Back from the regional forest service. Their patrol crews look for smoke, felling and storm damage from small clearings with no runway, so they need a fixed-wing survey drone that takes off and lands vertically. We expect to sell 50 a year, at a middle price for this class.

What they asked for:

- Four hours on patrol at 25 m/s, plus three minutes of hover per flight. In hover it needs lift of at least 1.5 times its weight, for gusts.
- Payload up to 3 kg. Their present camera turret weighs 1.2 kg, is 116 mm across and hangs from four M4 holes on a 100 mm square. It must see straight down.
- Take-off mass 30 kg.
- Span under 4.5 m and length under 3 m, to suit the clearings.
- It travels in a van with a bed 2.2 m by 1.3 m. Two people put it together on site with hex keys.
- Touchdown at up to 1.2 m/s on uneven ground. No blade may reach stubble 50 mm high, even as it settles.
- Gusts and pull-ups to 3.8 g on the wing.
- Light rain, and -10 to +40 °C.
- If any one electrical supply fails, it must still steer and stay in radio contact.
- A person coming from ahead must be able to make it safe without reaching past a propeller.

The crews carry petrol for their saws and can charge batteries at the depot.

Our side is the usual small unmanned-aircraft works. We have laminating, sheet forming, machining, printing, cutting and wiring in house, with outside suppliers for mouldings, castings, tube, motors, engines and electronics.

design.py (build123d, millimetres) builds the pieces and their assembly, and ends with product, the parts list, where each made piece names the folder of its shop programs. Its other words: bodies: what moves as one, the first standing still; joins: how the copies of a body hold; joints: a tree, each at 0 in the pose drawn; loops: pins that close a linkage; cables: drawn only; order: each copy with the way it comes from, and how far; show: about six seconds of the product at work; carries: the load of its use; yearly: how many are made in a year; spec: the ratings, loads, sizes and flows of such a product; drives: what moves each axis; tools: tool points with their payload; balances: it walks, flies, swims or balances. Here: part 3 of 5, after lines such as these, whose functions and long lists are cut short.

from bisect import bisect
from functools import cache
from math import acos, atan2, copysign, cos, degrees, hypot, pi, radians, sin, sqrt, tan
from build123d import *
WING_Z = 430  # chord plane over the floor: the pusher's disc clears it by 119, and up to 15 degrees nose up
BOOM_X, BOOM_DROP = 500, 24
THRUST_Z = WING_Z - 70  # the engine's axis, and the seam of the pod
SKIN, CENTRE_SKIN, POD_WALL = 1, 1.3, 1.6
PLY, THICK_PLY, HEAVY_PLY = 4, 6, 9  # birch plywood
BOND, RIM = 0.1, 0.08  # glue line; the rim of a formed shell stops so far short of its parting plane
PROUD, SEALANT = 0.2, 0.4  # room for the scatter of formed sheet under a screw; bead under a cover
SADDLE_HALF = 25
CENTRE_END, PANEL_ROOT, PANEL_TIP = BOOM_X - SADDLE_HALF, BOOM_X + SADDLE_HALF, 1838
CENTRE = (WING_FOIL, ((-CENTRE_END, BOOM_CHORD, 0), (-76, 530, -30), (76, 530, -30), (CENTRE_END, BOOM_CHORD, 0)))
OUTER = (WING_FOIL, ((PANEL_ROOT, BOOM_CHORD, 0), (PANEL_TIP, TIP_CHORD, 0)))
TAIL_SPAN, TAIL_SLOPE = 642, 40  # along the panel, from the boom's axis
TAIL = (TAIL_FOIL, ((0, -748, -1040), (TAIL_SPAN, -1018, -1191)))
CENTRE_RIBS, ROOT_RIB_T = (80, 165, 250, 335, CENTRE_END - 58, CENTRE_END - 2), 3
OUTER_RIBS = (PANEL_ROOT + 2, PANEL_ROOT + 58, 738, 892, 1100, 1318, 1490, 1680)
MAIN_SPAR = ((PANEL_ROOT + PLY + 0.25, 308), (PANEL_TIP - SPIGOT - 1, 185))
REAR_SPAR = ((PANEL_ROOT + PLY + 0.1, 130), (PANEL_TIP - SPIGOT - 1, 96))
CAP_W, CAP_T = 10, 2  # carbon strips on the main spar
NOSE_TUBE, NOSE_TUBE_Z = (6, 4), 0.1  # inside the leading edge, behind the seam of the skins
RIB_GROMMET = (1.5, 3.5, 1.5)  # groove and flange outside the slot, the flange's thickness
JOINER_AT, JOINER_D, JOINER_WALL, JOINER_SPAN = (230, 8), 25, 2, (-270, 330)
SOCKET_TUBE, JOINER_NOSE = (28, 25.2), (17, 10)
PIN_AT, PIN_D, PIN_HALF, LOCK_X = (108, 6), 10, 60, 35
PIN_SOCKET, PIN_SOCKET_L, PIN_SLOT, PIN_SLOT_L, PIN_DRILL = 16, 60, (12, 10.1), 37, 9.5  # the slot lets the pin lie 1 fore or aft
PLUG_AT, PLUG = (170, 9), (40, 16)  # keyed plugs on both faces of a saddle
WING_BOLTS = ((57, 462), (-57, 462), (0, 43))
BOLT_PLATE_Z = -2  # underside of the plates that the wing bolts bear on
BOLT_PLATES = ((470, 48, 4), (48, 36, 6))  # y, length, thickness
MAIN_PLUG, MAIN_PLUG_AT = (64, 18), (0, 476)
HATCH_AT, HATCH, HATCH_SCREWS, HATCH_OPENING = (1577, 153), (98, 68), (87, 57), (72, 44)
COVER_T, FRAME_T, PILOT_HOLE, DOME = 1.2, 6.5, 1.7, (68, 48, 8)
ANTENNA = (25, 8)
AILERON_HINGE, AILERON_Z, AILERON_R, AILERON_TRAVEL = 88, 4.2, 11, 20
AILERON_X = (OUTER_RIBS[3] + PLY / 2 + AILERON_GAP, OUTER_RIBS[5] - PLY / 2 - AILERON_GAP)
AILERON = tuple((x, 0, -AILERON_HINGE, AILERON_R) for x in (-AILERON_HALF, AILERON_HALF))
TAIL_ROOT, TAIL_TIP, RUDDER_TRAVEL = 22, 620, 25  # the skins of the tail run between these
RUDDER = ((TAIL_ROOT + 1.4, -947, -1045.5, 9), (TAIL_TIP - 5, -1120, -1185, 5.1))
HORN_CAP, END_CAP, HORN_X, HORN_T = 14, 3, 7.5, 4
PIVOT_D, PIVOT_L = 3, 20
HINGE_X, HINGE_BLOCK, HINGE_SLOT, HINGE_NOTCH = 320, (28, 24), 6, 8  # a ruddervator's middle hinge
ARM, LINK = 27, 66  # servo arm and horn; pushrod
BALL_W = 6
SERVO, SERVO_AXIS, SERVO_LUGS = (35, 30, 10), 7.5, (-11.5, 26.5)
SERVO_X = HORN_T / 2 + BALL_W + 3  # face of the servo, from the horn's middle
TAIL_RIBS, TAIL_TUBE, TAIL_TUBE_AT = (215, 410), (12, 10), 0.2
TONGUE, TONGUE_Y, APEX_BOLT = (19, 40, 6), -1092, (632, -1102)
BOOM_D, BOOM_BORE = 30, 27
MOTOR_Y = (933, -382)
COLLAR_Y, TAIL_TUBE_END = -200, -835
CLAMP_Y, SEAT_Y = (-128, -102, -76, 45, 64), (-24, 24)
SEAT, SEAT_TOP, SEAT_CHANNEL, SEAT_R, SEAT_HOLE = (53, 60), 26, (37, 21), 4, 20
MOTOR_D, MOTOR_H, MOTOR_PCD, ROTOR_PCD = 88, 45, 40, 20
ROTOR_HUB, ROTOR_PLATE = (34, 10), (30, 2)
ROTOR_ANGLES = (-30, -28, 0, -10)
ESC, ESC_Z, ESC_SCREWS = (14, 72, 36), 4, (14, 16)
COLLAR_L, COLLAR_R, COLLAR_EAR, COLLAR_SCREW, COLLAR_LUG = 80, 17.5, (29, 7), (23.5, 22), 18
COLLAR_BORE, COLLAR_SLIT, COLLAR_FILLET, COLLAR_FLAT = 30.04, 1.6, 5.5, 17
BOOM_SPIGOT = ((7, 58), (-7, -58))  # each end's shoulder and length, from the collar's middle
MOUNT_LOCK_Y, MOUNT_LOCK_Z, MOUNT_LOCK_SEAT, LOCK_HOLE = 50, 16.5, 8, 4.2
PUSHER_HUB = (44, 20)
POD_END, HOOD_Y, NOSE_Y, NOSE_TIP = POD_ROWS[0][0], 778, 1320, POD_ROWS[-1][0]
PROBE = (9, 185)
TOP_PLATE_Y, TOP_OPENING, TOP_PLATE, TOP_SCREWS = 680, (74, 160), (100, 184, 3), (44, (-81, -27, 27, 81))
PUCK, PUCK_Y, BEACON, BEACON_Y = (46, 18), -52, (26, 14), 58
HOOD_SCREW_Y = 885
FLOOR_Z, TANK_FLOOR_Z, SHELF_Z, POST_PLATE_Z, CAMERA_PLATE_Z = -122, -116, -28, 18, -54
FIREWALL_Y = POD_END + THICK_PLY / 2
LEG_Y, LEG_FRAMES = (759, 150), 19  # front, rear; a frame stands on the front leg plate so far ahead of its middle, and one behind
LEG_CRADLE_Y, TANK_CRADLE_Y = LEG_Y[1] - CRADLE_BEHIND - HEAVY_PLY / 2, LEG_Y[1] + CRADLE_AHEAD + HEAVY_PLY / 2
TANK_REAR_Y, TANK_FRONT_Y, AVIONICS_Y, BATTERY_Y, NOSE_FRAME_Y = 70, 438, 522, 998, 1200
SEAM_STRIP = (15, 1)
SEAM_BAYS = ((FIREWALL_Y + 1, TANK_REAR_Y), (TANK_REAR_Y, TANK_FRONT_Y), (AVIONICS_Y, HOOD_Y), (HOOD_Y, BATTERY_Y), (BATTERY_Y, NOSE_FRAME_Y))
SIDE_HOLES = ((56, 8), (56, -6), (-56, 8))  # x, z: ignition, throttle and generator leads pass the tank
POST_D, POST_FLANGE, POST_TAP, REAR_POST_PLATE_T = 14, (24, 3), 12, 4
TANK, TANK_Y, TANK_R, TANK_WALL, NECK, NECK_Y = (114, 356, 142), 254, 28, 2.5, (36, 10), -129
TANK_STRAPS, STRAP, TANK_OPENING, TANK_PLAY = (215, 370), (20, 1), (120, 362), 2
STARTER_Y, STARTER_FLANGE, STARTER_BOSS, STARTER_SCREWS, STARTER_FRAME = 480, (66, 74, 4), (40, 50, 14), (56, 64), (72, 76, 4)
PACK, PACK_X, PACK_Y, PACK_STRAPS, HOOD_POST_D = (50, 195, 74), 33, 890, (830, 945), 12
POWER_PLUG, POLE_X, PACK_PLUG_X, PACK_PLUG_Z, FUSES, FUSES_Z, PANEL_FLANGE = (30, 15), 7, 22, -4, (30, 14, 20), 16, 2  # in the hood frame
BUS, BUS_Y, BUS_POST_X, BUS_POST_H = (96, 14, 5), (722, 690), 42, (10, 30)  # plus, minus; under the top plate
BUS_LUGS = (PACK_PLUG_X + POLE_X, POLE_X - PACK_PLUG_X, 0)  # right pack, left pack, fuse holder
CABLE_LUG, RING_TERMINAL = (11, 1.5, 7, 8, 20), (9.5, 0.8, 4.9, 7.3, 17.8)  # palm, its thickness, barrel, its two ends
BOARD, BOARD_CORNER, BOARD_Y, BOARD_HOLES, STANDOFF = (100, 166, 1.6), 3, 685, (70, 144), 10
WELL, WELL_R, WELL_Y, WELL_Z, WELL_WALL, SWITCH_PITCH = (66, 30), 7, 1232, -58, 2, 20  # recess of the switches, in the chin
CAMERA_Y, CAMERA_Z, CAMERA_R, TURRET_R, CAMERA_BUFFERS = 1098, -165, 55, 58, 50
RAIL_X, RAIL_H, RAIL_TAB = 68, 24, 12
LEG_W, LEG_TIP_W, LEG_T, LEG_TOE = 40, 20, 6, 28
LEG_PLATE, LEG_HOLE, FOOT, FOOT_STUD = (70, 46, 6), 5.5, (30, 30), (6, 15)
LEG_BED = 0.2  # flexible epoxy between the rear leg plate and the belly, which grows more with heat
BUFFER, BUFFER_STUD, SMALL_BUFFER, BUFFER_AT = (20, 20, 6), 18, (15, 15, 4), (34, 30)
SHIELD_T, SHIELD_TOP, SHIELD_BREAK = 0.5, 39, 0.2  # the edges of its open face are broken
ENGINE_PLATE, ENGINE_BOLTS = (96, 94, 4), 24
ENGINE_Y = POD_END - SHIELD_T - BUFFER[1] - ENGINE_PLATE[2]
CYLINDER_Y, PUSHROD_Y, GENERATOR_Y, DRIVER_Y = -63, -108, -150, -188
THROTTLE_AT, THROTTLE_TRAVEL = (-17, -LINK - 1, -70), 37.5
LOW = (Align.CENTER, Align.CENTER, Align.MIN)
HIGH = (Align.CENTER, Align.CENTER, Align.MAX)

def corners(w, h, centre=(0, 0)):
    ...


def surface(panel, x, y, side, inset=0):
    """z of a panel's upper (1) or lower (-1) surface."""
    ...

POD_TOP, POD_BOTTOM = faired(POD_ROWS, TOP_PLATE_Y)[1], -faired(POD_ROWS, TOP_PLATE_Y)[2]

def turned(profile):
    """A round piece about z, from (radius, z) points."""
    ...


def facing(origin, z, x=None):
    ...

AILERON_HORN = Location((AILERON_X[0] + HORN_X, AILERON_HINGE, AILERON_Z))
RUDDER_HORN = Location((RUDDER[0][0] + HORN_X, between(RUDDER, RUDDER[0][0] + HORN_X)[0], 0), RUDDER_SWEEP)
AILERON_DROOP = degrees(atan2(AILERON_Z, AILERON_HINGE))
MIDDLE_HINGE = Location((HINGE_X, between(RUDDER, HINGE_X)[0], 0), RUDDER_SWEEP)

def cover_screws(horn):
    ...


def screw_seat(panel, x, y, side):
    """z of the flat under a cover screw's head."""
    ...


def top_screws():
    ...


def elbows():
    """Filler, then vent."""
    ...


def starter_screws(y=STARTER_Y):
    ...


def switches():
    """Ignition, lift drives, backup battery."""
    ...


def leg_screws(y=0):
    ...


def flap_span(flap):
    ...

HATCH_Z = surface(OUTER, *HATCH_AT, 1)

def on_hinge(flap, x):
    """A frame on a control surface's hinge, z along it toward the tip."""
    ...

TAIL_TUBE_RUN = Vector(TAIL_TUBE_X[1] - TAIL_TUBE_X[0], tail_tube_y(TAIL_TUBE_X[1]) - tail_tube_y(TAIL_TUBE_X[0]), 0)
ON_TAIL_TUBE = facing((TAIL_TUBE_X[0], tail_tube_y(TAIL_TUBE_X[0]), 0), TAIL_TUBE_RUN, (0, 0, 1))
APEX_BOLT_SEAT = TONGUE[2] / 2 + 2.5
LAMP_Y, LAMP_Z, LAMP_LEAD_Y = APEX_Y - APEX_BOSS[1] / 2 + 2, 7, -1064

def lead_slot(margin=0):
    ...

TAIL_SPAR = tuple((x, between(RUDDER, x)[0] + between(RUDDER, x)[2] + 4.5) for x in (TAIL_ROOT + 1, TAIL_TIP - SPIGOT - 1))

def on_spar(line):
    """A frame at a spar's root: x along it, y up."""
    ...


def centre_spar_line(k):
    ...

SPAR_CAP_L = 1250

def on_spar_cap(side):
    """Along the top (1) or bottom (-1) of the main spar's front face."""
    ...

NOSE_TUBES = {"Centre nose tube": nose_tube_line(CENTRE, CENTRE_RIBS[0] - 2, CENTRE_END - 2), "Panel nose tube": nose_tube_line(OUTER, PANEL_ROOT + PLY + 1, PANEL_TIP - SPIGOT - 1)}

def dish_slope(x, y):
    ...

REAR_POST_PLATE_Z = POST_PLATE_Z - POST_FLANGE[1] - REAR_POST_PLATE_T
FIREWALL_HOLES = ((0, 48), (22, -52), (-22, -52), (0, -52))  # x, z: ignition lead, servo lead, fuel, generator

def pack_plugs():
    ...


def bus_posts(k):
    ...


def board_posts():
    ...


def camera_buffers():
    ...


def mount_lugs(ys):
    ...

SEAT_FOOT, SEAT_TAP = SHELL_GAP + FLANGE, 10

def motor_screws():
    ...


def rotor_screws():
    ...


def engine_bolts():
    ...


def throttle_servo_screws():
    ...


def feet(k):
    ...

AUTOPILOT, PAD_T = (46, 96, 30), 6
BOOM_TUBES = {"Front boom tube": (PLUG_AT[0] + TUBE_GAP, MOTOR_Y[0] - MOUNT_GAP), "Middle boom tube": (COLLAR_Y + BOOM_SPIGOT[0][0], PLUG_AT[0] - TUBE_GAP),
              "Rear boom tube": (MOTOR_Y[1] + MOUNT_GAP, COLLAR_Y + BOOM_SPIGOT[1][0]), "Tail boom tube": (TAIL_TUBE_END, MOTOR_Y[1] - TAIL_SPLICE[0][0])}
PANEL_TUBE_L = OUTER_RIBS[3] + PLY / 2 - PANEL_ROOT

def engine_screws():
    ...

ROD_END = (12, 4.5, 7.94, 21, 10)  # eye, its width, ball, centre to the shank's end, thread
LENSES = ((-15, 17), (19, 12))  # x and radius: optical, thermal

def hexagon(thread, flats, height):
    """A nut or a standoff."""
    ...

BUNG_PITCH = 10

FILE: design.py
def make_tank_bung():
    """Rubber bung, a millimetre larger than the neck's bore, with the fill, feed and vent tubes."""
    r = NECK[0] / 2 - TANK_WALL + 0.5
    with BuildPart() as p:
        add(turned(((0, -9), (r, -9), (r, 0), (NECK[0] / 2, 0), (NECK[0] / 2, 3), (0, 3))))
        with GridLocations(BUNG_PITCH, 0, 3, 1):
            Box(7, 10, 11, align=LOW)
        with Locations([facing((k * BUNG_PITCH, 0, -9), (0, 0, -1)) for k in (-1, 0, 1)]):
            Cylinder(1.5, 18.5, align=HIGH, mode=Mode.SUBTRACT)
        with Locations([facing((k * BUNG_PITCH, 0, 8), (0, -1, 0)) for k in (-1, 0, 1)]):
            Cylinder(1.4, 5, align=LOW, mode=Mode.SUBTRACT)
    return p.part


def bulkhead_elbow():
    """Its body seats on z = 0, behind the panel; the barb points to -y."""
    with BuildPart() as p:
        Box(10, 10, 10, align=HIGH)
        Cylinder(3, 9, align=LOW)
        with Locations(facing((0, -5, -6), (0, -1, 0))):
            Cylinder(2, 8, align=LOW)
            with Locations((0, 0, 8)):
                Hole(1.25, 14)
        with Locations((0, 0, 9)):
            Hole(1.5, 17)
    return p.part


def grommet(bore, groove, flange, lip, wall):
    half = ((groove / 2, wall / 2), (flange / 2, wall / 2), (flange / 2 - 1, wall / 2 + lip), (bore / 2, wall / 2 + lip))
    return turned((*half, *((r, -z) for r, z in half[::-1])))


def make_rib_grommet():
    groove, flange, lip = RIB_GROMMET
    with BuildPart() as p:
        extrude(lead_slot(flange), amount=ROOT_RIB_T / 2 + lip, both=True)
        extrude(lead_slot(flange + 1), amount=ROOT_RIB_T / 2, both=True, mode=Mode.SUBTRACT)
        extrude(lead_slot(groove), amount=ROOT_RIB_T / 2, both=True)
        extrude(lead_slot(), amount=ROOT_RIB_T / 2 + lip, both=True, mode=Mode.SUBTRACT)
    return p.part


def cable_lug(palm, thickness, barrel, start, end):
    """For an M5 screw; the barrel points to +x."""
    with BuildPart() as p:
        with BuildSketch():
            Circle(palm / 2)
            Rectangle(start + 1, 0.7 * barrel, align=(Align.MIN, Align.CENTER))
            Circle(2.65, mode=Mode.SUBTRACT)
        extrude(amount=thickness)
        with Locations(facing((end, 0, barrel / 2 + BOND), (1, 0, 0))):
            Cylinder(barrel / 2, end - start, align=HIGH)
            Cylinder(barrel / 2 - 1.2, end - start - 2, align=HIGH, mode=Mode.SUBTRACT)
    return p.part


def toggle_switch():
    """Its case seats on z = 0, behind the panel; case and lever are drawn as one"""
    with BuildPart() as p:
        Box(13, 8, 10, align=HIGH)
        with GridLocations(5, 0, 2, 1):
            Box(0.8, 2, 14, align=HIGH)
        Cylinder(3, 9, align=LOW)
        with Locations(Pos(0, 0, 7) * Rot(0, 6, 0)):
            Cone(1, 1.5, 12, align=LOW)
    return p.part


def screw(d, length, head):
    """head: (radius, z) points from the bearing face up. The socket is hexagonal."""
    with BuildPart() as p:
        add(turned(((0, -length), (0.38 * d, -length), (d / 2, 0.12 * d - length), (d / 2, 0), *head, (0, head[-1][1]))))
        with BuildSketch(Plane.XY.offset(head[-1][1])):
            RegularPolygon(0.8 * min(head[-1][0], d / 2), 6)
        extrude(amount=-0.55 * head[-1][1], mode=Mode.SUBTRACT)
    return p.part


def cap_screw(d, length):
    r = {2.5: 4.5, 3: 5.5, 4: 7, 5: 8.5}[d] / 2
    return screw(d, length, ((r, 0), (r, 0.9 * d), (r - 0.08 * d, d)))


def button_screw(d, length):
    r = {3: 5.7, 4: 7.6, 5: 9.5, 6: 10.5}[d] / 2
    return screw(d, length, ((r, 0), (r, 0.08 * d), (0.9 * r, 0.22 * d), (0.4 * r, 0.55 * d)))


def tapping_screw(length):
    return turned(((0, -length), (0.2, -length), (1.1, 1.76 - length), (1.1, 0), (2.1, 0), (2.1, 1.06), (1.4, 1.83), (0, 1.83)))


def lock_nut(thread):
    flats, metal, crown, height = {3: (5.5, 2.4, 5.2, 4), 6: (10, 5.2, 9.4, 7)}[thread]
    with BuildPart() as p:
        add(hexagon(thread, flats, metal))
        Cylinder(crown / 2, height, align=LOW)
        Hole(thread / 2)
    return p.part


def rod(d, length):
    return turned(((0, 0), (0.4 * d, 0), (d / 2, 0.1 * d), (d / 2, length - 0.1 * d), (0.4 * d, length), (0, length)))


def make_foot():
    r, stud = FOOT[0] / 2, FOOT_STUD[0] / 2
    return turned(((0, FOOT_STUD[1]), (stud, FOOT_STUD[1]), (stud, 0), (r, 0), (r, 4 - FOOT[1]), (r - 2, -FOOT[1]), (0, -FOOT[1])))


def make_pushrod():
    return turned(((0, 0), (1.5, 0), (1.5, -39.64), (1.15, -40), (0, -40)))


def make_pitot_tube():
    r, length = PROBE[0] / 2, PROBE[1]
    return turned(((1.5, 0), (r, 0), (r, length - 6), (r - 1, length - 2), (1.5, length)))


def window(r):
    return turned(((0, 0), (r, 0), (r, 2.5), (0, 3.5)))


# ---------------------------------------------------------------- places; copies of the right side come first

X, Y, Z = Vector(1, 0, 0), Vector(0, 1, 0), Vector(0, 0, 1)
BOOM_Z = WING_Z - BOOM_DROP
WING, POD = Pos(0, 0, WING_Z), Pos(0, 0, THRUST_Z)
LEFT_TAIL = Pos(-BOOM_X, 0, BOOM_Z) * Rot(0, -TAIL_SLOPE, 0)
APEX = Pos(0, 0, BOOM_Z + BOOM_X * tan(radians(TAIL_SLOPE)))
ENGINE, CAMERA = POD * Pos(0, ENGINE_Y, 0), POD * Pos(0, CAMERA_Y, CAMERA_Z)
RIGHT_AILERON = WING * Pos(sum(AILERON_X) / 2, AILERON_HINGE, AILERON_Z) * Rot(AILERON_DROOP, 0, 0)
MOUNTS = [Pos(side * BOOM_X, y, BOOM_Z) * Rot(0, 0, turn) for side in (1, -1) for y, turn in zip(MOTOR_Y, (0, 180))]
BELLS = [Pos(m.position + Z * SEAT_TOP) * Rot(0, 0, angle) for m, angle in zip(MOUNTS, ROTOR_ANGLES)]
ESCS = [facing(m.position + Vector(-side * SEAT[0] / 2, 0, ESC_Z), Z, X * -side) for m, side in zip(MOUNTS, (1, 1, -1, -1))]
ROTOR_Z = MOTOR_H + ROTOR_HUB[1]
FLOOR_TOP, TANK_FLOOR_TOP, SHELF_TOP = FLOOR_Z + PLY, TANK_FLOOR_Z + PLY, SHELF_Z + PLY
BUS_TOP, BOARD_Z = [SHELF_TOP + h + BUS[2] for h in BUS_POST_H], FLOOR_TOP + STANDOFF
TANK_Z = TANK_FLOOR_TOP + TANK[2] / 2
PLATE_TOP = POD_TOP - POD_WALL
MAIN_PLUG_Z, MAIN_PLUG_L = WING_Z - 22, 30
SOCKET_FACE, POWER_SOCKET_L, BATTERY_PLUG_L = HOOD_Y + PLY / 2 + PANEL_FLANGE, 16, 14
COLLAR_FACE, COLLAR_SOCKET_L, COLLAR_PLUG_L = COLLAR_Y + sum(BOOM_SPIGOT[0]) + PANEL_FLANGE, 16, 20
RADIO, BACKUP, AIRSPEED, LIFT_SWITCH = (40, 80, 20), (35, 70, 18), (22, 18, 10), (40, 66, 20)
RADIO_FINS, RADIO_FIN_PITCH, RADIO_FIN = 9, 4, (1, 8)  # thickness, height
RADIO_FAN, RADIO_FAN_BORE, RADIO_FAN_HUB = (40, 10), 38, 20
AUTOPILOT_Y, SIDE_X, SIDE_Y, AIRSPEED_Y, LIFT_SWITCH_Y = 574, 47, 566, 1180, 563
WASHER_T, WAVE_T = 1.6, 0.5  # M6 washers; wave washers pressed flat


def flipped(v):
    return Vector(-v.X, v.Y, v.Z)


def twin(place, flip="x"):
    """The place on the other side of the aircraft, for a piece that is its own mirror image along the axis flip."""
    p = Plane(place)
    return facing(flipped(p.origin), flipped(p.z_dir) * (-1 if flip == "z" else 1), flipped(p.x_dir) * (-1 if flip == "x" else 1))


def both(*places, flip="x"):
    return [*places, *(twin(p, flip) for p in places)]


def on_tail(*places, flip="x"):
    return [*(twin(LEFT_TAIL * p, flip) for p in places), *(LEFT_TAIL * p for p in places)]

def on_linkages(*places, flip="x"):
    """On the right and left aileron, the right and left ruddervator, and the throttle."""
    return [*both(*(WING * AILERON_HORN * p for p in places), flip=flip), *on_tail(*(RUDDER_HORN * p for p in places), flip=flip),
            *(ENGINE * Pos(THROTTLE_AT) * p for p in places)]


def on_boom(y, way=1):
    return facing((BOOM_X, y, BOOM_Z), Y * way, X * way)


def across(x, at, way=1):
    """In the right wing at (y, z), looking along the span."""
    return WING * facing((x, *at), X * way, Y * way)


def in_pod(points, z, way=1):
    return [POD * facing((*at, z), Z * way, X * way) for at in points]


def frame_at(y):
    return [POD * facing((0, y, 0), -Y, X)]


def level(z, thickness=PLY):
    return [POD * Pos(0, 0, z + thickness / 2)]


def dish_at(x, y):
    return WING * facing((x, y, surface(CENTRE, x, y, 1) + BOND), (0, -dish_slope(x, y), 1), X)


def on_bus(xs, rise, turn=0):
    """At these places along the plus bar, and along the minus bar, which is turned end for end."""
    return [POD * Pos(pole * x, y, top + rise) * Rot(0, 0, turn) for pole, y, top in zip((1, -1), BUS_Y, BUS_TOP) for x in xs]


def seats(panel, points, side):
    return [facing((x, y, screw_seat(panel, x, y, side)), Z * side, X) for x, y in points]


HERE = Location()
BALL_X = (HORN_T + BALL_W) / 2
EYES = (Pos(BALL_X, 0, -ARM), Pos(BALL_X, LINK, -ARM) * Rot(0, 0, 180))
AILERON_MIDDLE = RIGHT_AILERON * Pos(sum(flap_span(AILERON)) / 2, 0, 0)
BUFFER_POINTS = corners(2 * BUFFER_AT[0], 2 * BUFFER_AT[1])
ON_MOUNT = facing((0, 0, 0), Y, -X)
BOLT_SEATS = [WING * Pos(*at, BOLT_PLATE_Z + BOLT_PLATES[k // 2][2]) for k, at in enumerate(WING_BOLTS)]
FOOT_POINTS = [(x, y) for k, y in enumerate(LEG_Y) for x in feet(k)]
PUSHER = ENGINE * facing((0, DRIVER_Y - PUSHER_HUB[1] / 2, 0), Y, X)

WHITE, BLACK, ALU, PLYWOOD = "white plastic", "#1c1c20 plastic", "aluminium", "plywood"
AL6061, AL7075, AL5052 = "aluminium 6061-T6", "aluminium 7075-T6", "aluminium 5052-H32"
MOTOR = "brushless outrunner motor 8017, 210 KV, 12S, 3.8 kW"  # with its rotor: 150 N at 8200 rpm and 82 A; 30 kg hover at 5800 rpm
PETROL = "four-stroke boxer twin petrol engine 61 cm3, 3 kW, with ignition, silencers and starter-generator"
TURRET = "camera turret 110 mm, optical and thermal, pan and tilt motors, 12 V 15 W"
WING_SERVO = "slim digital servo 30 x 10 x 35, steel gears, 6 to 8.4 V, 1.1 N m, with a locking plug"
ROD_ENDS = "steel ball link, tapped M3, bore 3, ball 6 wide"
COLLAR_CONNECTOR = "round plug and socket with screw coupling, 2 x 80 A (130 A for 30 s) and 8 signal pins"
AT, PIECES = {}, {}


def made(name, material, finish, places, **more):
    AT[name] = places
    PIECES[name] = {"folder": name.lower().replace(" ", "_"), "material": material, "finish": finish, **more}


def bought(name, what, places, material=None, finish=None, grams=None, **more):
    AT[name] = places
    PIECES[name] = {"bought": what, **{k: v for k, v in dict(material=material, finish=finish, grams=grams).items() if v}, **more}


def carbon(name, d, bore, length, places):
    grams = round(pi / 4 * (d * d - bore * bore) * length * 1.55e-3)
    bought(name, f"roll-wrapped carbon tube {d} x {bore}, {length:.0f} long", places, "carbon fibre", "#17171a plastic", grams)


def tapped(d, pitch, starts, run, male=False):
    return [{"male": male, "d": d, "pitch": pitch, "from": list(at), "to": list(Vector(at) + Vector(run))} for at in starts]


# Screws in metal threads go in with threadlocker, unless they have a lock nut or a wave washer; those that are
# opened in the field (wing bolts, lock, collar and hood screws) have a nylon locking patch
# All plywood is varnished but for its glue faces. Centre wing and panels are bonded with their tubes and sockets on a boom's joiner and pin.

# Centre wing
made("Centre upper skin", "ASA", WHITE, [WING])
made("Centre lower skin", "ASA", WHITE, [WING])
CENTRE_RIB_NAMES = ("Centre root rib", "Centre inner rib", "Centre middle rib", "Centre outer rib", "Centre socket rib", "Centre end rib")
made("Centre root rib", AL7075, ALU, both(across(CENTRE_RIBS[0], (0, 0)), flip="z"))
bought("Rib grommet", "oval EPDM grommet, opening 32 x 11, for a 3 mm wall", AT["Centre root rib"], "rubber EPDM", "black rubber", 2)
for name, x in zip(CENTRE_RIB_NAMES[1:], CENTRE_RIBS[1:]):
    made(name, PLYWOOD, PLYWOOD, both(across(x, (0, 0)), flip="z"))
made("Centre front spar", PLYWOOD, PLYWOOD, [WING * on_spar(centre_spar_line(0))])
made("Centre rear spar", PLYWOOD, PLYWOOD, [WING * on_spar(centre_spar_line(1))])
for name, (_, _, thickness) in zip(("Front bolt plate", "Rear bolt plate"), BOLT_PLATES):
    made(name, AL7075, ALU, [WING * Pos(0, 0, BOLT_PLATE_Z + thickness / 2)])
made("Front bolt tube", AL6061, ALU, BOLT_SEATS[:2])
made("Rear bolt tube", AL6061, ALU, BOLT_SEATS[2:])
made("Bolt dish", AL6061, ALU, [dish_at(*at) for at in WING_BOLTS])
made("Pin socket", AL6061, ALU, both(*(WING * Pos(BOOM_X + way * SADDLE_HALF, *PIN_AT) * Rot(0, 0, 90 - 90 * way) for way in (-1, 1)), flip="y"))
carbon("Centre spar tube", *SOCKET_TUBE, 2 * CENTRE_END, [across(-CENTRE_END, JOINER_AT)])
for name, (start, run) in NOSE_TUBES.items():
    carbon(name, *NOSE_TUBE, run.length, both(WING * facing(start, run)))
bought("Wing washer", "ISO7089 M6", BOLT_SEATS)
bought("Wing bolt", "ISO7380 M6x16", [p * Pos(0, 0, WASHER_T) for p in AT["Wing washer"]], finish="blackened steel")
bought("Lock screw", "ISO4762 M4x12", both(*(WING * Pos(BOOM_X + way * LOCK_X, PIN_AT[0], PIN_AT[1] + PIN_SOCKET / 2) for way in (-1, 1))), finish="blackened steel")
bought("Main plug", "combination plug, 4 x 150 A (250 A for 30 s) and 24 signal pins", [Pos(*MAIN_PLUG_AT, MAIN_PLUG_Z + 0.2) * Rot(0, 180, 0)], "PBT", BLACK, 40)
bought("Main socket", "combination socket, 4 x 150 A (250 A for 30 s) and 24 signal pins", [Pos(*MAIN_PLUG_AT, MAIN_PLUG_Z)], "PBT", BLACK, 40)
bought("Wing socket", "combination socket, 2 x 150 A (250 A for 30 s) and 12 signal pins", both(*(across(BOOM_X + way * SADDLE_HALF, PLUG_AT, -way) for way in (-1, 1))), "PBT", BLACK, 14)
bought("Saddle plug", "combination plug, 2 x 150 A (250 A for 30 s) and 12 signal pins", both(*(across(BOOM_X + way * (SADDLE_HALF - 0.2), PLUG_AT, way) for way in (-1, 1))), "PBT", BLACK, 14)

# Outer panels
for part, material in (("upper skin", "ASA"), ("lower skin", "ASA"), ("winglet", "PA12"), ("hatch", "PA12"), ("hatch frame", "PA12"), ("servo cover", "PA12"), ("servo frame", "PA12")):
    made(f"Right {part}", material, WHITE, [WING])
    made(f"Left {part}", material, WHITE, [WING])
OUTER_RIB_NAMES = ("Panel root rib", "Panel socket rib", "Panel inner rib", "Inner aileron rib", "Panel middle rib", "Outer aileron rib", "Hatch rib", "Panel tip rib")
for name, x in zip(OUTER_RIB_NAMES, OUTER_RIBS):
    made(name, PLYWOOD, PLYWOOD, both(across(x, (0, 0)), flip="z"))
made("Main spar", PLYWOOD, PLYWOOD, both(WING * on_spar(MAIN_SPAR), flip="z"))
made("Rear spar", PLYWOOD, PLYWOOD, both(WING * on_spar(REAR_SPAR), flip="z"))
bought("Spar cap", f"pultruded carbon strip {CAP_W} x {CAP_T}, {SPAR_CAP_L} long", both(WING * on_spar_cap(1), WING * on_spar_cap(-1), flip="z"), "carbon fibre", BLACK, 39)
carbon("Panel socket tube", *SOCKET_TUBE, PANEL_TUBE_L, both(across(PANEL_ROOT, JOINER_AT)))
bought("Wing antenna", "satellite receiver 25 x 25 with patch antenna and compass, CAN, 5 V", both(WING * Pos(*HATCH_AT, HATCH_Z + DOME[2] - ANTENNA[1] - BOND)), "ceramic", "#c9b99a plastic", 14)
bought("Hatch screw", "TAPPING 2.2x9.5", both(*(WING * p for p in seats(OUTER, corners(*HATCH_SCREWS, HATCH_AT), 1))), finish="blackened steel")
made("Aileron skin", "ASA", WHITE, both(AILERON_MIDDLE, AILERON_MIDDLE * Rot(0, 180, 0)))
made("Right aileron horn", "PA12", WHITE, [RIGHT_AILERON])
made("Left aileron horn", "PA12", WHITE, [twin(RIGHT_AILERON)])
made("Aileron cap", "PA12", WHITE, both(RIGHT_AILERON, flip="z"))

# Tail
for part, material in (("tail upper skin", "ASA"), ("tail lower skin", "ASA"), ("tail servo cover", "PA12"), ("tail servo frame", "PA12"), ("ruddervator horn", "PA12")):
    made(f"Right {part}", material, WHITE, [twin(LEFT_TAIL)])
    made(f"Left {part}", material, WHITE, [LEFT_TAIL])
for name, material in (("Ruddervator skin A", "ASA"), ("Ruddervator skin B", "ASA"), ("Ruddervator cap", "PA12"), ("Hinge block", "PA12"), ("Tail socket", "PA12"), ("Tail tip", "PA12")):
    made(name, material, WHITE, on_tail(HERE, flip="z"))
for name, x in zip(("Tail root rib", "Tail tip rib"), TAIL_RIBS):
    made(name, PLYWOOD, PLYWOOD, on_tail(facing((x, 0, 0), X, Y), flip="z"))
made("Tail spar", PLYWOOD, PLYWOOD, on_tail(on_spar(TAIL_SPAR), flip="z"))
made("Hinge bracket", "PA12", WHITE, on_tail(MIDDLE_HINGE, flip="z"))
bought("Hinge pin", "ISO2338 3x20", on_tail(on_hinge(RUDDER, HINGE_X) * Pos(0, 0, -PIVOT_L / 2)))
carbon("Tail spar tube", *TAIL_TUBE, TAIL_TUBE_RUN.length, on_tail(ON_TAIL_TUBE))
made("Apex fitting", "PA12", BLACK, [APEX])
bought("Apex bolt", "ISO4762 M3x16", on_tail(Pos(*APEX_BOLT, APEX_BOLT_SEAT)))
bought("Apex nut", "ISO10511 M3", on_tail(facing((*APEX_BOLT, -APEX_BOLT_SEAT), -Z, X)))
bought("Tail lamp", "LED position lamp 14 mm with plug, 6 to 9 V 0.3 W", [APEX * facing((0, LAMP_Y - BOND, LAMP_Z), -Y)], "PC", "#d9dd5a plastic", 3)

# Servos and linkages
SERVO_AT = Pos(SERVO_X, LINK, 0)
bought("Servo case", WING_SERVO, on_linkages(SERVO_AT, flip="z")[:4] + on_linkages(SERVO_AT * Rot(90, 0, 0))[4:], "aluminium", "#7a1f1f paint", 26)
bought("Servo plug", WING_SERVO, AT["Servo case"], "PA6", BLACK, 1)
bought("Servo output", WING_SERVO, on_linkages(SERVO_AT, flip="y"), "aluminium", ALU, 4, threads=tapped(3, 0.5, [(-3, 0, -ARM)], (3, 0, 0)))
bought("Rod end", ROD_ENDS, on_linkages(*EYES), "zinc steel", "zinc steel", 4.5, threads=tapped(3, 0.5, [(0, ROD_END[3], 0)], (0, -ROD_END[4], 0)))
bought("Rod end ball", ROD_ENDS, on_linkages(*EYES), "bearing steel", "chrome", 1.5)
bought("Pushrod", "ROD M3x40", on_linkages(facing((BALL_X, LINK / 2 + 20, -ARM), Y)))
bought("Jam nut", "ISO4032 M3", on_linkages(*(eye * facing((0, ROD_END[3], 0), Y) for eye in EYES)))
bought("Horn screw", "ISO4762 M3x16", on_linkages(facing((BALL_X + BALL_W / 2, 0, -ARM), X)))
bought("Horn nut", "ISO10511 M3", on_linkages(facing((-HORN_T / 2, 0, -ARM), -X)))
bought("Arm screw", "ISO4762 M3x10", on_linkages(facing((HORN_T / 2, LINK, -ARM), -X)))
bought("Servo screw", "TAPPING 2.2x9.5", on_linkages(*(SERVO_AT * Pos(SERVO[0] / 2, y, 1) for y in SERVO_LUGS))[:8])
bought("Throttle servo screw", "ISO4762 M2.5x6", [ENGINE * facing((x, -2, z), -Y) for x, z in throttle_servo_screws()])
bought("Cover screw", "TAPPING 2.2x9.5", both(*(WING * p for p in seats(OUTER, cover_screws(AILERON_HORN), -1))) + on_tail(*seats(TAIL, cover_screws(RUDDER_HORN), -1)))
bought("Pivot pin", "ISO2338 3x20", both(*(across(x, (AILERON_HINGE, AILERON_Z)) for x in (AILERON_X[0] - 7, AILERON_X[1] + 7 - PIVOT_L)))
       + on_tail(on_hinge(RUDDER, TAIL_ROOT - 8), on_hinge(RUDDER, TAIL_TIP - 12)))

# Booms
made("Saddle", "PA12", BLACK, both(WING * Pos(BOOM_X, 0, 0)))
made("Saddle fairing", "PA12", BLACK, AT["Saddle"])
made("Boom sleeve", AL7075, ALU, both(facing((BOOM_X, PLUG_AT[0], BOOM_Z), Z, Y), flip="y"))
made("Wing joiner", AL7075, ALU, both(across(BOOM_X + JOINER_SPAN[0], JOINER_AT)))
made("Joiner nose", "PA12", BLACK, both(*(across(BOOM_X + x, JOINER_AT, way) for x, way in zip(JOINER_SPAN, (-1, 1)))))
made("Lock pin", AL7075, ALU, both(across(BOOM_X, PIN_AT)))
for name, (y0, y1) in BOOM_TUBES.items():
    carbon(name, BOOM_D, BOOM_BORE, y1 - y0, both(on_boom(y0)))
made("Boom spigot", AL7075, ALU, both(on_boom(COLLAR_Y)))
made("Boom plug", AL6061, ALU, [m * ON_MOUNT for m in MOUNTS[::2]])
made("Tail splice", AL7075, ALU, [m * ON_MOUNT for m in MOUNTS[1::2]])
made("Boom collar", AL6061, ALU, both(Pos(BOOM_X, COLLAR_Y, BOOM_Z) * Rot(0, 0, 180), flip="y"))
bought("Collar screw", "ISO4762 M4x14", [c * Pos(COLLAR_SCREW[0], side * COLLAR_SCREW[1], COLLAR_EAR[1]) for c in AT["Boom collar"] for side in (1, -1)])
bought("Collar lock screw", "ISO7380 M4x6", [c * facing((0, 0, -COLLAR_FLAT), -Z) for c in AT["Boom collar"]], finish="blackened steel")
bought("Collar socket", COLLAR_CONNECTOR, both(on_boom(COLLAR_FACE)), "PBT", BLACK, 16)  # coupled by hand before the tail is pushed home
bought("Collar plug", COLLAR_CONNECTOR, both(on_boom(COLLAR_FACE, -1)), "PBT", BLACK, 18)

# Lift drives: front right, rear right, front left, rear left
made("Upper mount shell", AL6061, ALU, MOUNTS)
made("Lower mount shell", AL6061, ALU, [m * Rot(0, 180, 0) for m in MOUNTS])
made("Motor seat", AL6061, ALU, MOUNTS)
bought("Clamp screw", "ISO4762 M3x10", [m * Pos(*at, SEAT_FOOT) for m in MOUNTS for at in mount_lugs(CLAMP_Y)])
bought("Mount lock screw", "ISO7380 M4x6", [m * Pos(0, MOUNT_LOCK_Y, MOUNT_LOCK_Z) for m in MOUNTS], finish="blackened steel")
bought("Seat screw", "ISO4762 M3x20", [m * facing((*at, -SEAT_FOOT), -Z) for m in MOUNTS for at in mount_lugs(SEAT_Y)])
bought("Motor screw", "ISO4762 M4x10", [m * facing((*at, SEAT_CHANNEL[1]), -Z) for m in MOUNTS for at in motor_screws()])
bought("Motor base", MOTOR, [m * Pos(0, 0, SEAT_TOP) for m in MOUNTS], "aluminium 7075", "black anodised", 75, threads=tapped(4, 0.7, [(*at, 0) for at in motor_screws()], (0, 0, 7)))
bought("Motor stator", MOTOR, AT["Motor base"], "copper on silicon steel", "#3a2418 paint", 310)
bought("Motor bearing", MOTOR, [m * Pos(0, 0, z) for m in AT["Motor base"] for z in (0, 30)], "bearing steel", "steel", 10)
bought("Motor bell", MOTOR, BELLS, "aluminium and steel", "black anodised", 205, threads=tapped(3, 0.5, [(*at, MOTOR_H) for at in rotor_screws()], (0, 0, -6.5)))
bought("Left hand rotor", "carbon propeller 22 x 8, anticlockwise", [BELLS[k] * Pos(0, 0, MOTOR_H + ROTOR_HUB[1] / 2) for k in (0, 3)], "carbon fibre", "#20222b plastic", 62)
bought("Right hand rotor", "carbon propeller 22 x 8, clockwise", [BELLS[k] * Pos(0, 0, MOTOR_H + ROTOR_HUB[1] / 2) for k in (1, 2)], "carbon fibre", "#20222b plastic", 62)
made("Rotor plate", AL6061, "black anodised", [b * Pos(0, 0, ROTOR_Z + ROTOR_PLATE[1] / 2) for b in BELLS])
bought("Rotor screw", "ISO4762 M3x16", [b * Pos(*at, ROTOR_Z + ROTOR_PLATE[1]) for b in BELLS for at in rotor_screws()], finish="blackened steel")
bought("Motor controller", "brushless speed controller 12S, 100 A, 130 A peak, CAN, with bullet sockets for all leads", ESCS, "aluminium", ALU, 90)
bought("Controller screw", "ISO4762 M3x20", [e * facing((ESC[0], side * ESC_SCREWS[0], ESC_SCREWS[1] - ESC_Z), X) for e in ESCS for side in (1, -1)])

# Pod
for name, material, finish in (("Belly", "ASA", "white paint"), ("Deck", "ASA", "white paint"), ("Hood", "ASA", WHITE), ("Nose cap", "PA12", WHITE), ("Hood tongue", "PA12", WHITE), ("Switch well", "PA12", WHITE)):
    made(name, material, finish, [POD])  # the paint is two-pack polyurethane, inside and out, against petrol
SEAM_NAMES = ("Aft seam strip", "Tank seam strip", "Avionics seam strip", "Rear hood lip", "Front hood lip")
for name, (y0, y1) in zip(SEAM_NAMES, SEAM_BAYS):
    length = y1 - y0 - 2 * PLY
    bought(name, f"pultruded glass-fibre strip {SEAM_STRIP[0]} x {SEAM_STRIP[1]}, {length:.0f} long", both(POD, flip="z"), "glass fibre", WHITE, round(SEAM_STRIP[0] * SEAM_STRIP[1] * length * 1.9e-3))
FRAMES = {"Firewall": FIREWALL_Y, "Tank rear frame": TANK_REAR_Y, "Leg cradle": LEG_CRADLE_Y, "Tank cradle": TANK_CRADLE_Y, "Tank front frame": TANK_FRONT_Y,
          "Avionics frame": AVIONICS_Y, "Leg frame": LEG_Y[0] - LEG_FRAMES, "Hood frame": HOOD_Y, "Battery frame": BATTERY_Y, "Nose frame": NOSE_FRAME_Y}
for name, y in FRAMES.items():
    made(name, PLYWOOD, "white paint" if name == "Firewall" else PLYWOOD, frame_at(y))
for name, z in (("Tank floor", TANK_FLOOR_Z), ("Power floor", FLOOR_Z), ("Battery floor", FLOOR_Z), ("Avionics shelf", SHELF_Z), ("Camera plate", CAMERA_PLATE_Z)):
    made(name, PLYWOOD, PLYWOOD, level(z))
made("Camera rail", PLYWOOD, PLYWOOD, [POD * facing((side * RAIL_X, 0, CAMERA_PLATE_Z + PLY + RAIL_H / 2), X, -Z) for side in (1, -1)])
made("Front post plate", PLYWOOD, PLYWOOD, level(POST_PLATE_Z, HEAVY_PLY))
made("Rear post plate", AL7075, ALU, level(REAR_POST_PLATE_Z, REAR_POST_PLATE_T))
made("Wing post", AL7075, ALU, in_pod(WING_BOLTS, POST_PLATE_Z))
bought("Post screw", "ISO7380 M6x12", in_pod(WING_BOLTS[2:], REAR_POST_PLATE_Z, -1))
made("Hood post", AL6061, ALU, in_pod([(0, HOOD_SCREW_Y)], FLOOR_TOP))
bought("Hood post screw", "ISO4762 M4x12", in_pod([(0, HOOD_SCREW_Y)], FLOOR_Z, -1))
bought("Hood screw", "ISO7380 M4x10", in_pod([(0, HOOD_SCREW_Y)], POD_TOP + PROUD), finish="stainless steel")
bought("Pitot tube", "pitot-static tube 9 x 185", [POD * facing((0, NOSE_Y - 5, 0), Y)], "aluminium", "white paint", 22)
made("Top plate", AL5052, "#9fb0c8 paint", in_pod([(0, TOP_PLATE_Y)], PLATE_TOP - TOP_PLATE[2] / 2))
bought("Top plate screw", "ISO7380 M3x5", in_pod([(x, TOP_PLATE_Y + y) for x, y in top_screws()], POD_TOP + PROUD), finish="blackened steel")
bought("Satellite antenna", "dual-band satellite receiver with antenna, 46 mm, CAN, 5 V", in_pod([(0, TOP_PLATE_Y + PUCK_Y)], PLATE_TOP + BOND), "ASA", "#3c4258 plastic", 45)
bought("Beacon", "LED strobe beacon 26 mm, 12 V 2 W", in_pod([(0, TOP_PLATE_Y + BEACON_Y)], PLATE_TOP + BOND), "PC", WHITE, 12)
made("Front legs", AL7075, "black anodised", in_pod([(0, LEG_Y[0])], POD_BOTTOM - PROUD))
made("Rear legs", AL7075, "black anodised", in_pod([(0, LEG_Y[1])], POD_BOTTOM - PROUD))
made("Leg plate", AL6061, ALU, in_pod([(0, LEG_Y[0])], POD_BOTTOM + POD_WALL + LEG_PLATE[2] / 2))
made("Rear leg plate", AL7075, ALU, in_pod([(0, LEG_Y[1])], POD_BOTTOM + POD_WALL + LEG_BED + LEG_PLATE[2] / 2))
bought("Leg screw", "ISO7380 M5x14", in_pod([at for y in LEG_Y for at in leg_screws(y)], POD_BOTTOM - PROUD - LEG_T, -1))
bought("Foot", "cellular polyurethane buffer 30 x 30, stud M6 x 15", [Pos(*at, FOOT[1]) for at in FOOT_POINTS], "polyurethane", "black rubber", 18, threads=tapped(6, 1, [(0, 0, 0)], (0, 0, FOOT_STUD[1]), True))
bought("Foot nut", "ISO7040 M6", [p * Pos(0, 0, LEG_T) for p in AT["Foot"]])

# Fuel, supply and avionics
made("Fuel tank", "HDPE", "#e6e2d2 plastic", in_pod([(0, TANK_Y)], TANK_Z))
bought("Tank bung", "expanding fuel tank bung 32 mm with fill, feed and vent tubes", in_pod([(0, TANK_Y + NECK_Y)], TANK_Z + TANK[2] / 2 + NECK[1]), "rubber NBR", "black rubber", 22)
PANEL_THREAD = tapped(6, 0.75, [(0, 0, 0.5)], (0, 0, 8.5), True)
for name, what, at in zip(("Filler valve", "Vent elbow"), ("dry-break fuel filler valve", "fuel tank vent"), elbows()):
    bought(name, f"{what}, bulkhead elbow M6 x 0.75 for 3 mm hose", in_pod([at], POD_BOTTOM + POD_WALL, -1), "brass", "nickel plated", 9, threads=PANEL_THREAD)
bought("Elbow nut", "ISO4035 M6x0.75", in_pod(elbows(), POD_BOTTOM - PROUD, -1))
bought("Sealing grommet", "nitrile grommet, bore 4, for a hole of 8 in a 4 mm wall", [POD * facing((x, TANK_FRONT_Y, z), Y) for x, z in SIDE_HOLES], "rubber NBR", "black rubber", 1)
bought("Tank strap", "hook-and-loop strap 20 x 550", in_pod([(0, y) for y in TANK_STRAPS], TANK_Z - PLY / 2), "fabric", "black fabric", 10)
bought("Lift battery", "lithium polymer pack 12S 44.4 V 6 Ah 45 C with protection board and thermistor", in_pod([(side * PACK_X, PACK_Y) for side in (1, -1)], FLOOR_TOP), "lithium polymer", "#2b4a8a plastic", 1560)
bought("Battery strap", "hook-and-loop strap 20 x 450", in_pod([(0, y) for y in PACK_STRAPS], FLOOR_Z + (PLY + PACK[2]) / 2), "fabric", "black fabric", 8)
bought("Power socket", "flanged anti-spark socket, two 8 mm poles, 150 A (300 A for 30 s)", [POD * facing((x, SOCKET_FACE, z), Y, X) for x, z in pack_plugs()], "PA6", "yellow plastic", 18)
bought("Battery plug", "plug, two 8 mm poles, 150 A (300 A for 30 s)", [POD * facing((x, SOCKET_FACE + 0.2, z), -Y, -X) for x, z in pack_plugs()], "PA6", "yellow plastic", 18)
bought("Lift switch", "solid-state power switch 60 V, 150 A (250 A for 30 s), with pre-charge, 200 A fuse, CAN current sensor and bullet sockets",
       in_pod([(side * PACK_PLUG_X, LIFT_SWITCH_Y) for side in (1, -1)], FLOOR_TOP + BOND), "aluminium", "black anodised", 65)
SWITCH_NAMES = ("Ignition switch", "Arming switch", "Backup switch")
for name, at in zip(SWITCH_NAMES, switches()):
    bought(name, "miniature toggle switch with locking lever, 6 mm bush, on-off, 4 A 28 V", in_pod([at], WELL_Z + WELL_WALL, -1), "brass", "nickel plated", 4, threads=PANEL_THREAD)
bought("Switch nut", "ISO4035 M6x0.75", in_pod(switches(), WELL_Z, -1))
bought("Fuse holder", "flanged holder with two 58 V blade fuses, 15 A and 10 A, and a return rail", [POD * facing((0, SOCKET_FACE, FUSES_Z), Y, X)], "PBT", BLACK, 14)
made("Bus bar", "copper", "tin", [p * Rot(0, 0, 180 * k) for k, p in enumerate(on_bus([0], -BUS[2] / 2))])
for k, (name, height) in enumerate(zip(("Bus post", "Tall bus post"), BUS_POST_H)):
    bought(name, f"insulating standoff M4 x {height} with a blind brass insert at each end", in_pod(bus_posts(k), SHELF_TOP), "PA6-GF30", BLACK, 2 + 2 * k,
           threads=tapped(4, 0.7, [(0, 0, 0)], (0, 0, 4.5)) + tapped(4, 0.7, [(0, 0, height)], (0, 0, -4.5)))
bought("Bus post screw", "ISO7380 M4x8", in_pod(bus_posts(0) + bus_posts(1), SHELF_Z, -1) + on_bus((BUS_POST_X, -BUS_POST_X), 0))
bought("Cable lug", "tubular cable lug M5, 10 mm2", on_bus(BUS_LUGS[:2], 0, 90) + on_bus(BUS_LUGS[:2], CABLE_LUG[1], -90), "copper", "tin", 4)
bought("Ring terminal", "tinned ring lug M5 for 2.5 mm2", on_bus(BUS_LUGS[2:], 0, 90), "copper", "tin", 1)
bought("Lug washer", "DIN137 M5", on_bus(BUS_LUGS[:2], 2 * CABLE_LUG[1]) + on_bus(BUS_LUGS[2:], RING_TERMINAL[1]))
bought("Lug screw", "ISO4762 M5x10", [p * Pos(0, 0, WAVE_T) for p in AT["Lug washer"]])
made("Power board", "FR4", "green", in_pod([(0, BOARD_Y)], BOARD_Z))
bought("Board post", "brass spacer M3 x 10, tapped through", in_pod(board_posts(), FLOOR_TOP), "brass", "brass", 1.6, threads=tapped(3, 0.5, [(0, 0, 0)], (0, 0, STANDOFF)))
bought("Board post screw", "ISO7380 M3x8", in_pod(board_posts(), FLOOR_Z, -1))
bought("Board screw", "ISO7380 M3x6", in_pod(board_posts(), BOARD_Z + BOARD[2]))
made("Autopilot pad", "foam", "#44464a foam", in_pod([(0, AUTOPILOT_Y)], SHELF_TOP + PAD_T / 2))
bought("Autopilot", "autopilot with three inertial units, two CAN buses and 14 outputs, 5 V 3 W", in_pod([(0, AUTOPILOT_Y)], SHELF_TOP + PAD_T), "aluminium", "#d9731a paint", 110)
bought("Radio", "video and telemetry radio with built-in aerial, heat sink and fan, 6 to 26 V 11 W", in_pod([(SIDE_X, SIDE_Y)], SHELF_TOP + BOND), "aluminium", "black anodised", 155)
bought("Backup battery", "lithium-ion pack 2S 7.4 V 2.6 Ah 20 A with protection board and thermistor", in_pod([(-SIDE_X, SIDE_Y)], SHELF_TOP + BOND), "lithium-ion", "#2b4a8a plastic", 100)
bought("Airspeed sensor", "differential pressure sensor, CAN, 5 V", in_pod([(0, AIRSPEED_Y)], CAMERA_PLATE_Z + PLY + BOND), "PBT", BLACK, 8)
bought("Starter controller", "finned, sealed starter-generator controller 50 V 300 W, CAN, with an enable input", in_pod([(0, STARTER_Y)], POD_BOTTOM - PROUD), "aluminium", "black anodised", 150)
made("Starter frame", AL6061, ALU, in_pod([(0, STARTER_Y)], POD_BOTTOM + POD_WALL + STARTER_FRAME[2] / 2))
bought("Starter screw", "ISO7380 M3x10", in_pod(starter_screws(), POD_BOTTOM - PROUD - STARTER_FLANGE[2], -1))

# Camera
bought("Turret base", TURRET, [CAMERA], "aluminium", "#3b3d42 paint", 380)
bought("Turret yoke", TURRET, [CAMERA], "aluminium", "#3b3d42 paint", 300)
bought("Turret camera", TURRET, [CAMERA], "aluminium", "#55585e paint", 520)
for name, (x, r), finish in zip(("Optical window", "Thermal window"), LENSES, ("#10202e plastic", "#4a3a66 plastic")):
    bought(name, TURRET, [CAMERA * facing((x, CAMERA_R - 16, 0), Y)], "glass", finish, 8)
bought("Camera buffer", "rubber buffer mount 15 x 15 M4, two tapped holes", in_pod(camera_buffers(), CAMERA_PLATE_Z + PLY), "rubber NR", "black rubber", 7,
       threads=tapped(4, 0.7, [(0, 0, 0)], (0, 0, 4)) + tapped(4, 0.7, [(0, 0, SMALL_BUFFER[1])], (0, 0, -4)))
bought("Camera washer", "DIN137 M4", in_pod(camera_buffers(), CAMERA_PLATE_Z, -1) + in_pod(camera_buffers(), CAMERA_PLATE_Z + PLY + SMALL_BUFFER[1] + 4))
bought("Camera screw", "ISO7380 M4x8", [p * Pos(0, 0, WAVE_T) for p in AT["Camera washer"]])

# Engine
made("Engine plate", AL7075, ALU, [ENGINE * facing((0, ENGINE_PLATE[2] / 2, 0), -Y, X)])
made("Heat shield", AL5052, ALU, frame_at(POD_END - SHIELD_T / 2))
bought("Engine buffer", "silicone buffer mount 20 x 20 M6, stud 18 mm and tapped hole", [POD * facing((x, POD_END - SHIELD_T, z), -Y) for x, z in BUFFER_POINTS], "silicone", "black rubber", 20,
       threads=tapped(6, 1, [(0, 0, 0)], (0, 0, -BUFFER_STUD), True) + tapped(6, 1, [(0, 0, BUFFER[1])], (0, 0, -6)))

bought("Grommet", "silicone grommet, bore 9, for a hole of 12 in a 6 mm wall", [POD * facing((x, FIREWALL_Y, z), Y) for x, z in FIREWALL_HOLES], "silicone", "black rubber", 1)
bought("Buffer washer", "DIN137 M6", [ENGINE * facing((x, 0, z), -Y) for x, z in BUFFER_POINTS])
bought("Buffer screw", "ISO7380 M6x10", [p * Pos(0, 0, WAVE_T) for p in AT["Buffer washer"]])
bought("Firewall washer", "ISO7089 M6", [POD * facing((x, POD_END + THICK_PLY, z), Y) for x, z in BUFFER_POINTS])
bought("Firewall nut", "ISO7040 M6", [p * Pos(0, 0, WASHER_T) for p in AT["Firewall washer"]])
bought("Engine bolt", "ISO4762 M5x12", [ENGINE * facing((x, ENGINE_PLATE[2], z), Y) for x, z in engine_bolts()])
bought("Engine block", PETROL, [ENGINE], "aluminium", ALU, 1780, threads=tapped(5, 0.8, [(x, 0, z) for x, z in engine_bolts()], (0, -10, 0)))
bought("Engine shaft", PETROL, [ENGINE], "steel", "#3a2c2c paint", 520, threads=tapped(10, 1.25, [(0, DRIVER_Y - PUSHER_HUB[1] + 2, 0)], (0, -16, 0), True))
bought("Engine screw", PETROL, [ENGINE * p for p in engine_screws()], "steel", "blackened steel", 0.4)
bought("Right exhaust", PETROL, [ENGINE], "stainless steel", "stainless steel", 70)
bought("Left exhaust", PETROL, [ENGINE], "stainless steel", "stainless steel", 70)
bought("Engine ignition", PETROL, [ENGINE], "aluminium", "#4a4d66 paint", 140)
bought("Engine throttle", PETROL, [ENGINE * Pos(THROTTLE_AT)], "steel", "steel", 8)
bought("Pusher", "laminated beech pusher propeller 19 x 11", [PUSHER], "beech", "#d9a03c paint", 85)
bought("Spinner nut", "spinner nut 38 mm, M10 x 1.25", [ENGINE * facing((0, DRIVER_Y - PUSHER_HUB[1], 0), -Y)], "aluminium", "black anodised", 48, threads=tapped(10, 1.25, [(0, 0, 0)], (0, 0, 16)))


# ---------------------------------------------------------------- bodies, joints and joins

SIDES = ("Right", "Left")
CORNERS = ("front right", "rear right", "front left", "rear left")
ROTORS = ("Left hand rotor-1", "Right hand rotor-1", "Right hand rotor-2", "Left hand rotor-2")
CONTROLS = ("right aileron", "left aileron", "right ruddervator", "left ruddervator", "throttle")
TRAVELS = (AILERON_TRAVEL, AILERON_TRAVEL, RUDDER_TRAVEL, RUDDER_TRAVEL, THROTTLE_TRAVEL)


def of(name, k=0, shares=1):
    """The k-th of so many equal shares of a piece's copies."""
    n = len(AT[name]) // shares
    return [f"{name}-{i + 1}" for i in range(k * n, (k + 1) * n)]


def one(name, k=0):
    return f"{name}-{k + 1}"


def place_of(copy):
    name, _, number = copy.rpartition("-")
    return AT[name][int(number) - 1]


def z_of(copy):
    return Plane(place_of(copy)).z_dir


def listed(v):
    return [round(a, 5) for a in v]


def surface_pieces(k):
    """Lower skin, horn, end cap and upper skin of a control surface."""
    side = k % 2
    if k < 2:
        return [one("Aileron skin", 2 * k + 1), one(f"{SIDES[side]} aileron horn"), one("Aileron cap", side), one("Aileron skin", 2 * k)]
    lower, upper = "AB" if side == 0 else "BA"
    return [one(f"Ruddervator skin {lower}", side), one(f"{SIDES[side]} ruddervator horn"), one("Ruddervator cap", side), one(f"Ruddervator skin {upper}", side)]


def hinge(name, on, moves, at, axis, travel=None):
    return {"name": name, "type": "hinge", "on": on, "moves": moves, "at": listed(at), "axis": listed(axis), **({"range": list(travel)} if travel else {})}


BODIES, JOINTS, LOOPS, DRIVES = {"airframe": []}, [], [], []
for k, corner in enumerate(CORNERS):
    name = f"{corner} rotor"
    BODIES[name] = [one("Motor bell", k), ROTORS[k], one("Rotor plate", k), *of("Rotor screw", k, 4)]
    JOINTS.append(hinge(name, "airframe", name, BELLS[k].position, Z * (1 if k in (0, 3) else -1)))
    DRIVES.append({"joint": name, "by": [one("Motor stator", k), one("Motor bell", k)], "rated": 3, "peak": 5.5, "speed": 49200})
BODIES["pusher"] = ["Engine shaft-1", "Pusher-1", "Spinner nut-1"]
JOINTS.append(hinge("pusher", "airframe", "pusher", ENGINE.position, -Y))
DRIVES.append({"joint": "pusher", "by": ["Engine block-1", "Engine shaft-1"], "rated": 3.7, "peak": 4, "speed": 46800})
for k, (name, travel) in enumerate(zip(CONTROLS, TRAVELS)):
    pivot, servo, horn_eye, arm_eye = (on_linkages(p)[k].position for p in (HERE, SERVO_AT, *EYES))
    axis = z_of(one("Horn screw", k))
    horn_ball, arm_ball = of("Rod end ball", k, 5)
    BODIES[name] = [*(surface_pieces(k) if k < 4 else ["Engine throttle-1"]), one("Horn screw", k), one("Horn nut", k), horn_ball]
    BODIES[f"{name} arm"] = [one("Servo output", k), one("Arm screw", k), arm_ball]
    BODIES[f"{name} rod"] = [one("Pushrod", k), *of("Rod end", k, 5), *of("Jam nut", k, 5)]
    JOINTS += [hinge(name, "airframe", name, pivot, axis, (-travel, travel)),
               hinge(f"{name} servo", "airframe", f"{name} arm", servo, axis, (-travel, travel)),
               hinge(f"{name} rod", f"{name} arm", f"{name} rod", arm_eye, axis, (-travel, travel))]  # ball links that work in one plane
    LOOPS.append({"between": [f"{name} rod", name], "at": listed(horn_eye), "axis": listed(axis)})
    DRIVES.append({"joint": f"{name} servo", "by": [one("Servo case", k), one("Servo output", k)], "rated": 0.4, "peak": 1.1, "speed": 400})
for k in (0, 1):
    BODIES[CONTROLS[k + 2]] += [one("Hinge block", k), one("Hinge pin", k)]
BODIES["camera yoke"], BODIES["camera"] = ["Turret yoke-1"], ["Turret camera-1", "Optical window-1", "Thermal window-1"]
JOINTS += [hinge("camera pan", "airframe", "camera yoke", CAMERA.position, Z), hinge("camera tilt", "camera yoke", "camera", CAMERA.position, X, (-90, 20))]
DRIVES += [{"joint": "camera pan", "by": ["Turret base-1", "Turret yoke-1"], "rated": 0.2, "peak": 0.4, "speed": 60},
           {"joint": "camera tilt", "by": ["Turret yoke-1", "Turret camera-1"], "rated": 0.15, "peak": 0.3, "speed": 60}]

JOINS = []


def join(how, firsts, *others):
    JOINS.extend([a, b, how] for a in ([firsts] if isinstance(firsts, str) else firsts) for b in others)


CENTRE_SKINS = ["Centre upper skin-1", "Centre lower skin-1"]
CENTRE_RIB_COPIES = [c for name in CENTRE_RIB_NAMES for c in of(name)]
join("glue", CENTRE_SKINS[0], CENTRE_SKINS[1], *of("Bolt dish"))
join("glue", CENTRE_SKINS, *CENTRE_RIB_COPIES, "Centre front spar-1", "Centre rear spar-1", *of("Centre nose tube"))
join("glue", ["Centre spar tube-1", "Centre front spar-1", "Centre rear spar-1"], *CENTRE_RIB_COPIES)
join("glue", of("Centre root rib"), "Front bolt plate-1", "Rear bolt plate-1")
join("glue", "Front bolt plate-1", "Main plug-1", "Wing washer-1", "Wing washer-2", *of("Front bolt tube"))  # plugs that mate blind are bonded while mated, so that they line up
join("glue", "Rear bolt plate-1", "Wing washer-3", "Rear bolt tube-1")
for dish, guide in zip(of("Bolt dish"), of("Front bolt tube") + of("Rear bolt tube")):
    join("glue", dish, guide)
for k, side in enumerate(SIDES):
    skins, ribs = [one(f"{side} upper skin"), one(f"{side} lower skin")], [one(name, k) for name in OUTER_RIB_NAMES]
    sockets, plugs = of("Pin socket", k, 2), of("Wing socket", k, 2)
    join("glue", one("Centre end rib", k), sockets[0], plugs[0])
    join("glue", one("Centre socket rib", k), sockets[0])
    join("glue", skins, *ribs, one("Main spar", k), one("Rear spar", k), one("Panel nose tube", k), one(f"{side} winglet"))
    join("glue", skins[0], skins[1], one(f"{side} hatch frame"))
    join("glue", skins[1], one(f"{side} servo frame"))
    join("glue", one("Main spar", k), *of("Spar cap", k, 2), *ribs)
    join("glue", one("Rear spar", k), *ribs)
    join("glue", one("Panel socket tube", k), *ribs[:4])
    join("glue", sockets[1], *ribs[:2])
    join("glue", ribs[0], plugs[1])
    join("glue", one(f"{side} hatch"), one("Wing antenna", k))
    tail = [one(f"{side} tail upper skin"), one(f"{side} tail lower skin")]
    ends = [one("Tail socket", k), one("Tail tip", k)]
    join("glue", tail, *ends, one("Tail root rib", k), one("Tail tip rib", k), one("Tail spar", k))
    join("glue", tail[1], tail[0], one(f"{side} tail servo frame"))
    join("glue", one("Tail spar tube", k), *ends, one("Tail root rib", k), one("Tail tip rib", k))
    join("glue", ends[0], one("Tail boom tube", k))
    for pin, seat in zip(of("Pivot pin", k, 4) + of("Pivot pin", k + 2, 4), (ribs[3], ribs[5], *ends)):
        join("glue", pin, seat)  # a control surface stays with its panel
    for lower, horn, cap, upper in (surface_pieces(k), surface_pieces(k + 2)):
        join("glue", [lower, upper], horn, cap)
        join("glue", lower, upper)
    join("glue", one("Hinge block", k), one("Ruddervator skin A", k), one("Ruddervator skin B", k), one("Hinge pin", k))
    join("glue", one("Hinge bracket", k), one("Tail spar", k))
    join("glue", one("Wing joiner", k), *of("Joiner nose", k, 2))
    join("glue", one("Saddle", k), one("Boom sleeve", k), one("Wing joiner", k), one("Lock pin", k), *of("Saddle plug", k, 2))
    join("glue", one("Boom sleeve", k), one("Saddle fairing", k), one("Front boom tube", k), one("Middle boom tube", k))
    join("glue", one("Boom spigot", k), one("Rear boom tube", k), one("Collar socket", k))
    join("glue", one("Middle boom tube", k), one("Boom collar", k))
    join("glue", one("Boom plug", k), one("Front boom tube", k))  # inserts are bonded in a jig that clocks their lock screws' holes
    join("glue", one("Tail splice", k), one("Rear boom tube", k), one("Tail boom tube", k))
    join("clamp", one("Boom collar", k), one("Rear boom tube", k))
    join("clamp", one("Upper mount shell", 2 * k), one("Front boom tube", k), one("Boom plug", k))
    join("clamp", one("Upper mount shell", 2 * k + 1), one("Rear boom tube", k), one("Tail splice", k))
    join("tie", one("Lift battery", k), *of("Battery strap"))  # all straps close by hook and loop
    join("press", one("Battery plug", k), one("Power socket", k))  # sprung contacts hold it
join("glue", "Apex fitting-1", "Tail lamp-1")
join("glue", "Belly-1", "Deck-1", *map(one, FRAMES), "Leg plate-1", "Rear leg plate-1", *(c for name in SEAM_NAMES for c in of(name)), "Starter frame-1", "Switch well-1", "Nose cap-1")
join("glue", "Deck-1", "Firewall-1", "Tank rear frame-1", "Tank front frame-1", "Avionics frame-1", "Hood frame-1", *(c for name in SEAM_NAMES[:3] for c in of(name)))
join("glue", "Leg plate-1", "Leg frame-1", "Hood frame-1")
join("glue", "Rear leg plate-1", "Leg cradle-1", "Tank cradle-1")
join("glue", "Nose cap-1", "Pitot tube-1")
join("glue", "Hood-1", "Hood tongue-1")
join("glue", "Rear post plate-1", "Firewall-1", "Tank rear frame-1")
join("glue", "Front post plate-1", "Tank front frame-1", "Avionics frame-1", "Wing post-1", "Wing post-2", "Main socket-1")
join("glue", "Tank floor-1", "Leg cradle-1", "Tank cradle-1", "Tank front frame-1")
join("glue", "Power floor-1", "Avionics frame-1", "Leg frame-1", "Hood frame-1")
join("glue", "Avionics shelf-1", "Avionics frame-1", "Hood frame-1", "Autopilot pad-1")
join("glue", "Hood frame-1", *of("Power socket"), "Fuse holder-1")
for base, module in (("Autopilot pad", "Autopilot"), ("Avionics shelf", "Radio"), ("Avionics shelf", "Backup battery"), ("Camera plate", "Airspeed sensor"), ("Power floor", "Lift switch")):
    join("glue", one(base), *of(module))  # self-adhesive interlocking tape, from which it can be pulled
join("glue", "Battery floor-1", "Hood frame-1", "Battery frame-1", "Hood post screw-1")
join("glue", ["Camera plate-1", *of("Camera rail")], "Battery frame-1", "Nose frame-1")
join("glue", "Camera plate-1", *of("Camera rail"))
join("glue", "Top plate-1", "Satellite antenna-1", "Beacon-1")
join("tie", of("Tank strap"), "Fuel tank-1", "Tank floor-1")  # drawn under the floor while the bay is empty, and closed on top of the tank
join("tie", of("Battery strap"), "Battery floor-1")
join("press", "Tank bung-1", "Fuel tank-1")


# ---------------------------------------------------------------- order of assembly

def put(copies, way=None, travel=60):
    copies = [copies] if isinstance(copies, str) else copies
    return [{"put": copies, **({"from": listed(way), "travel": travel} if way else {})}]
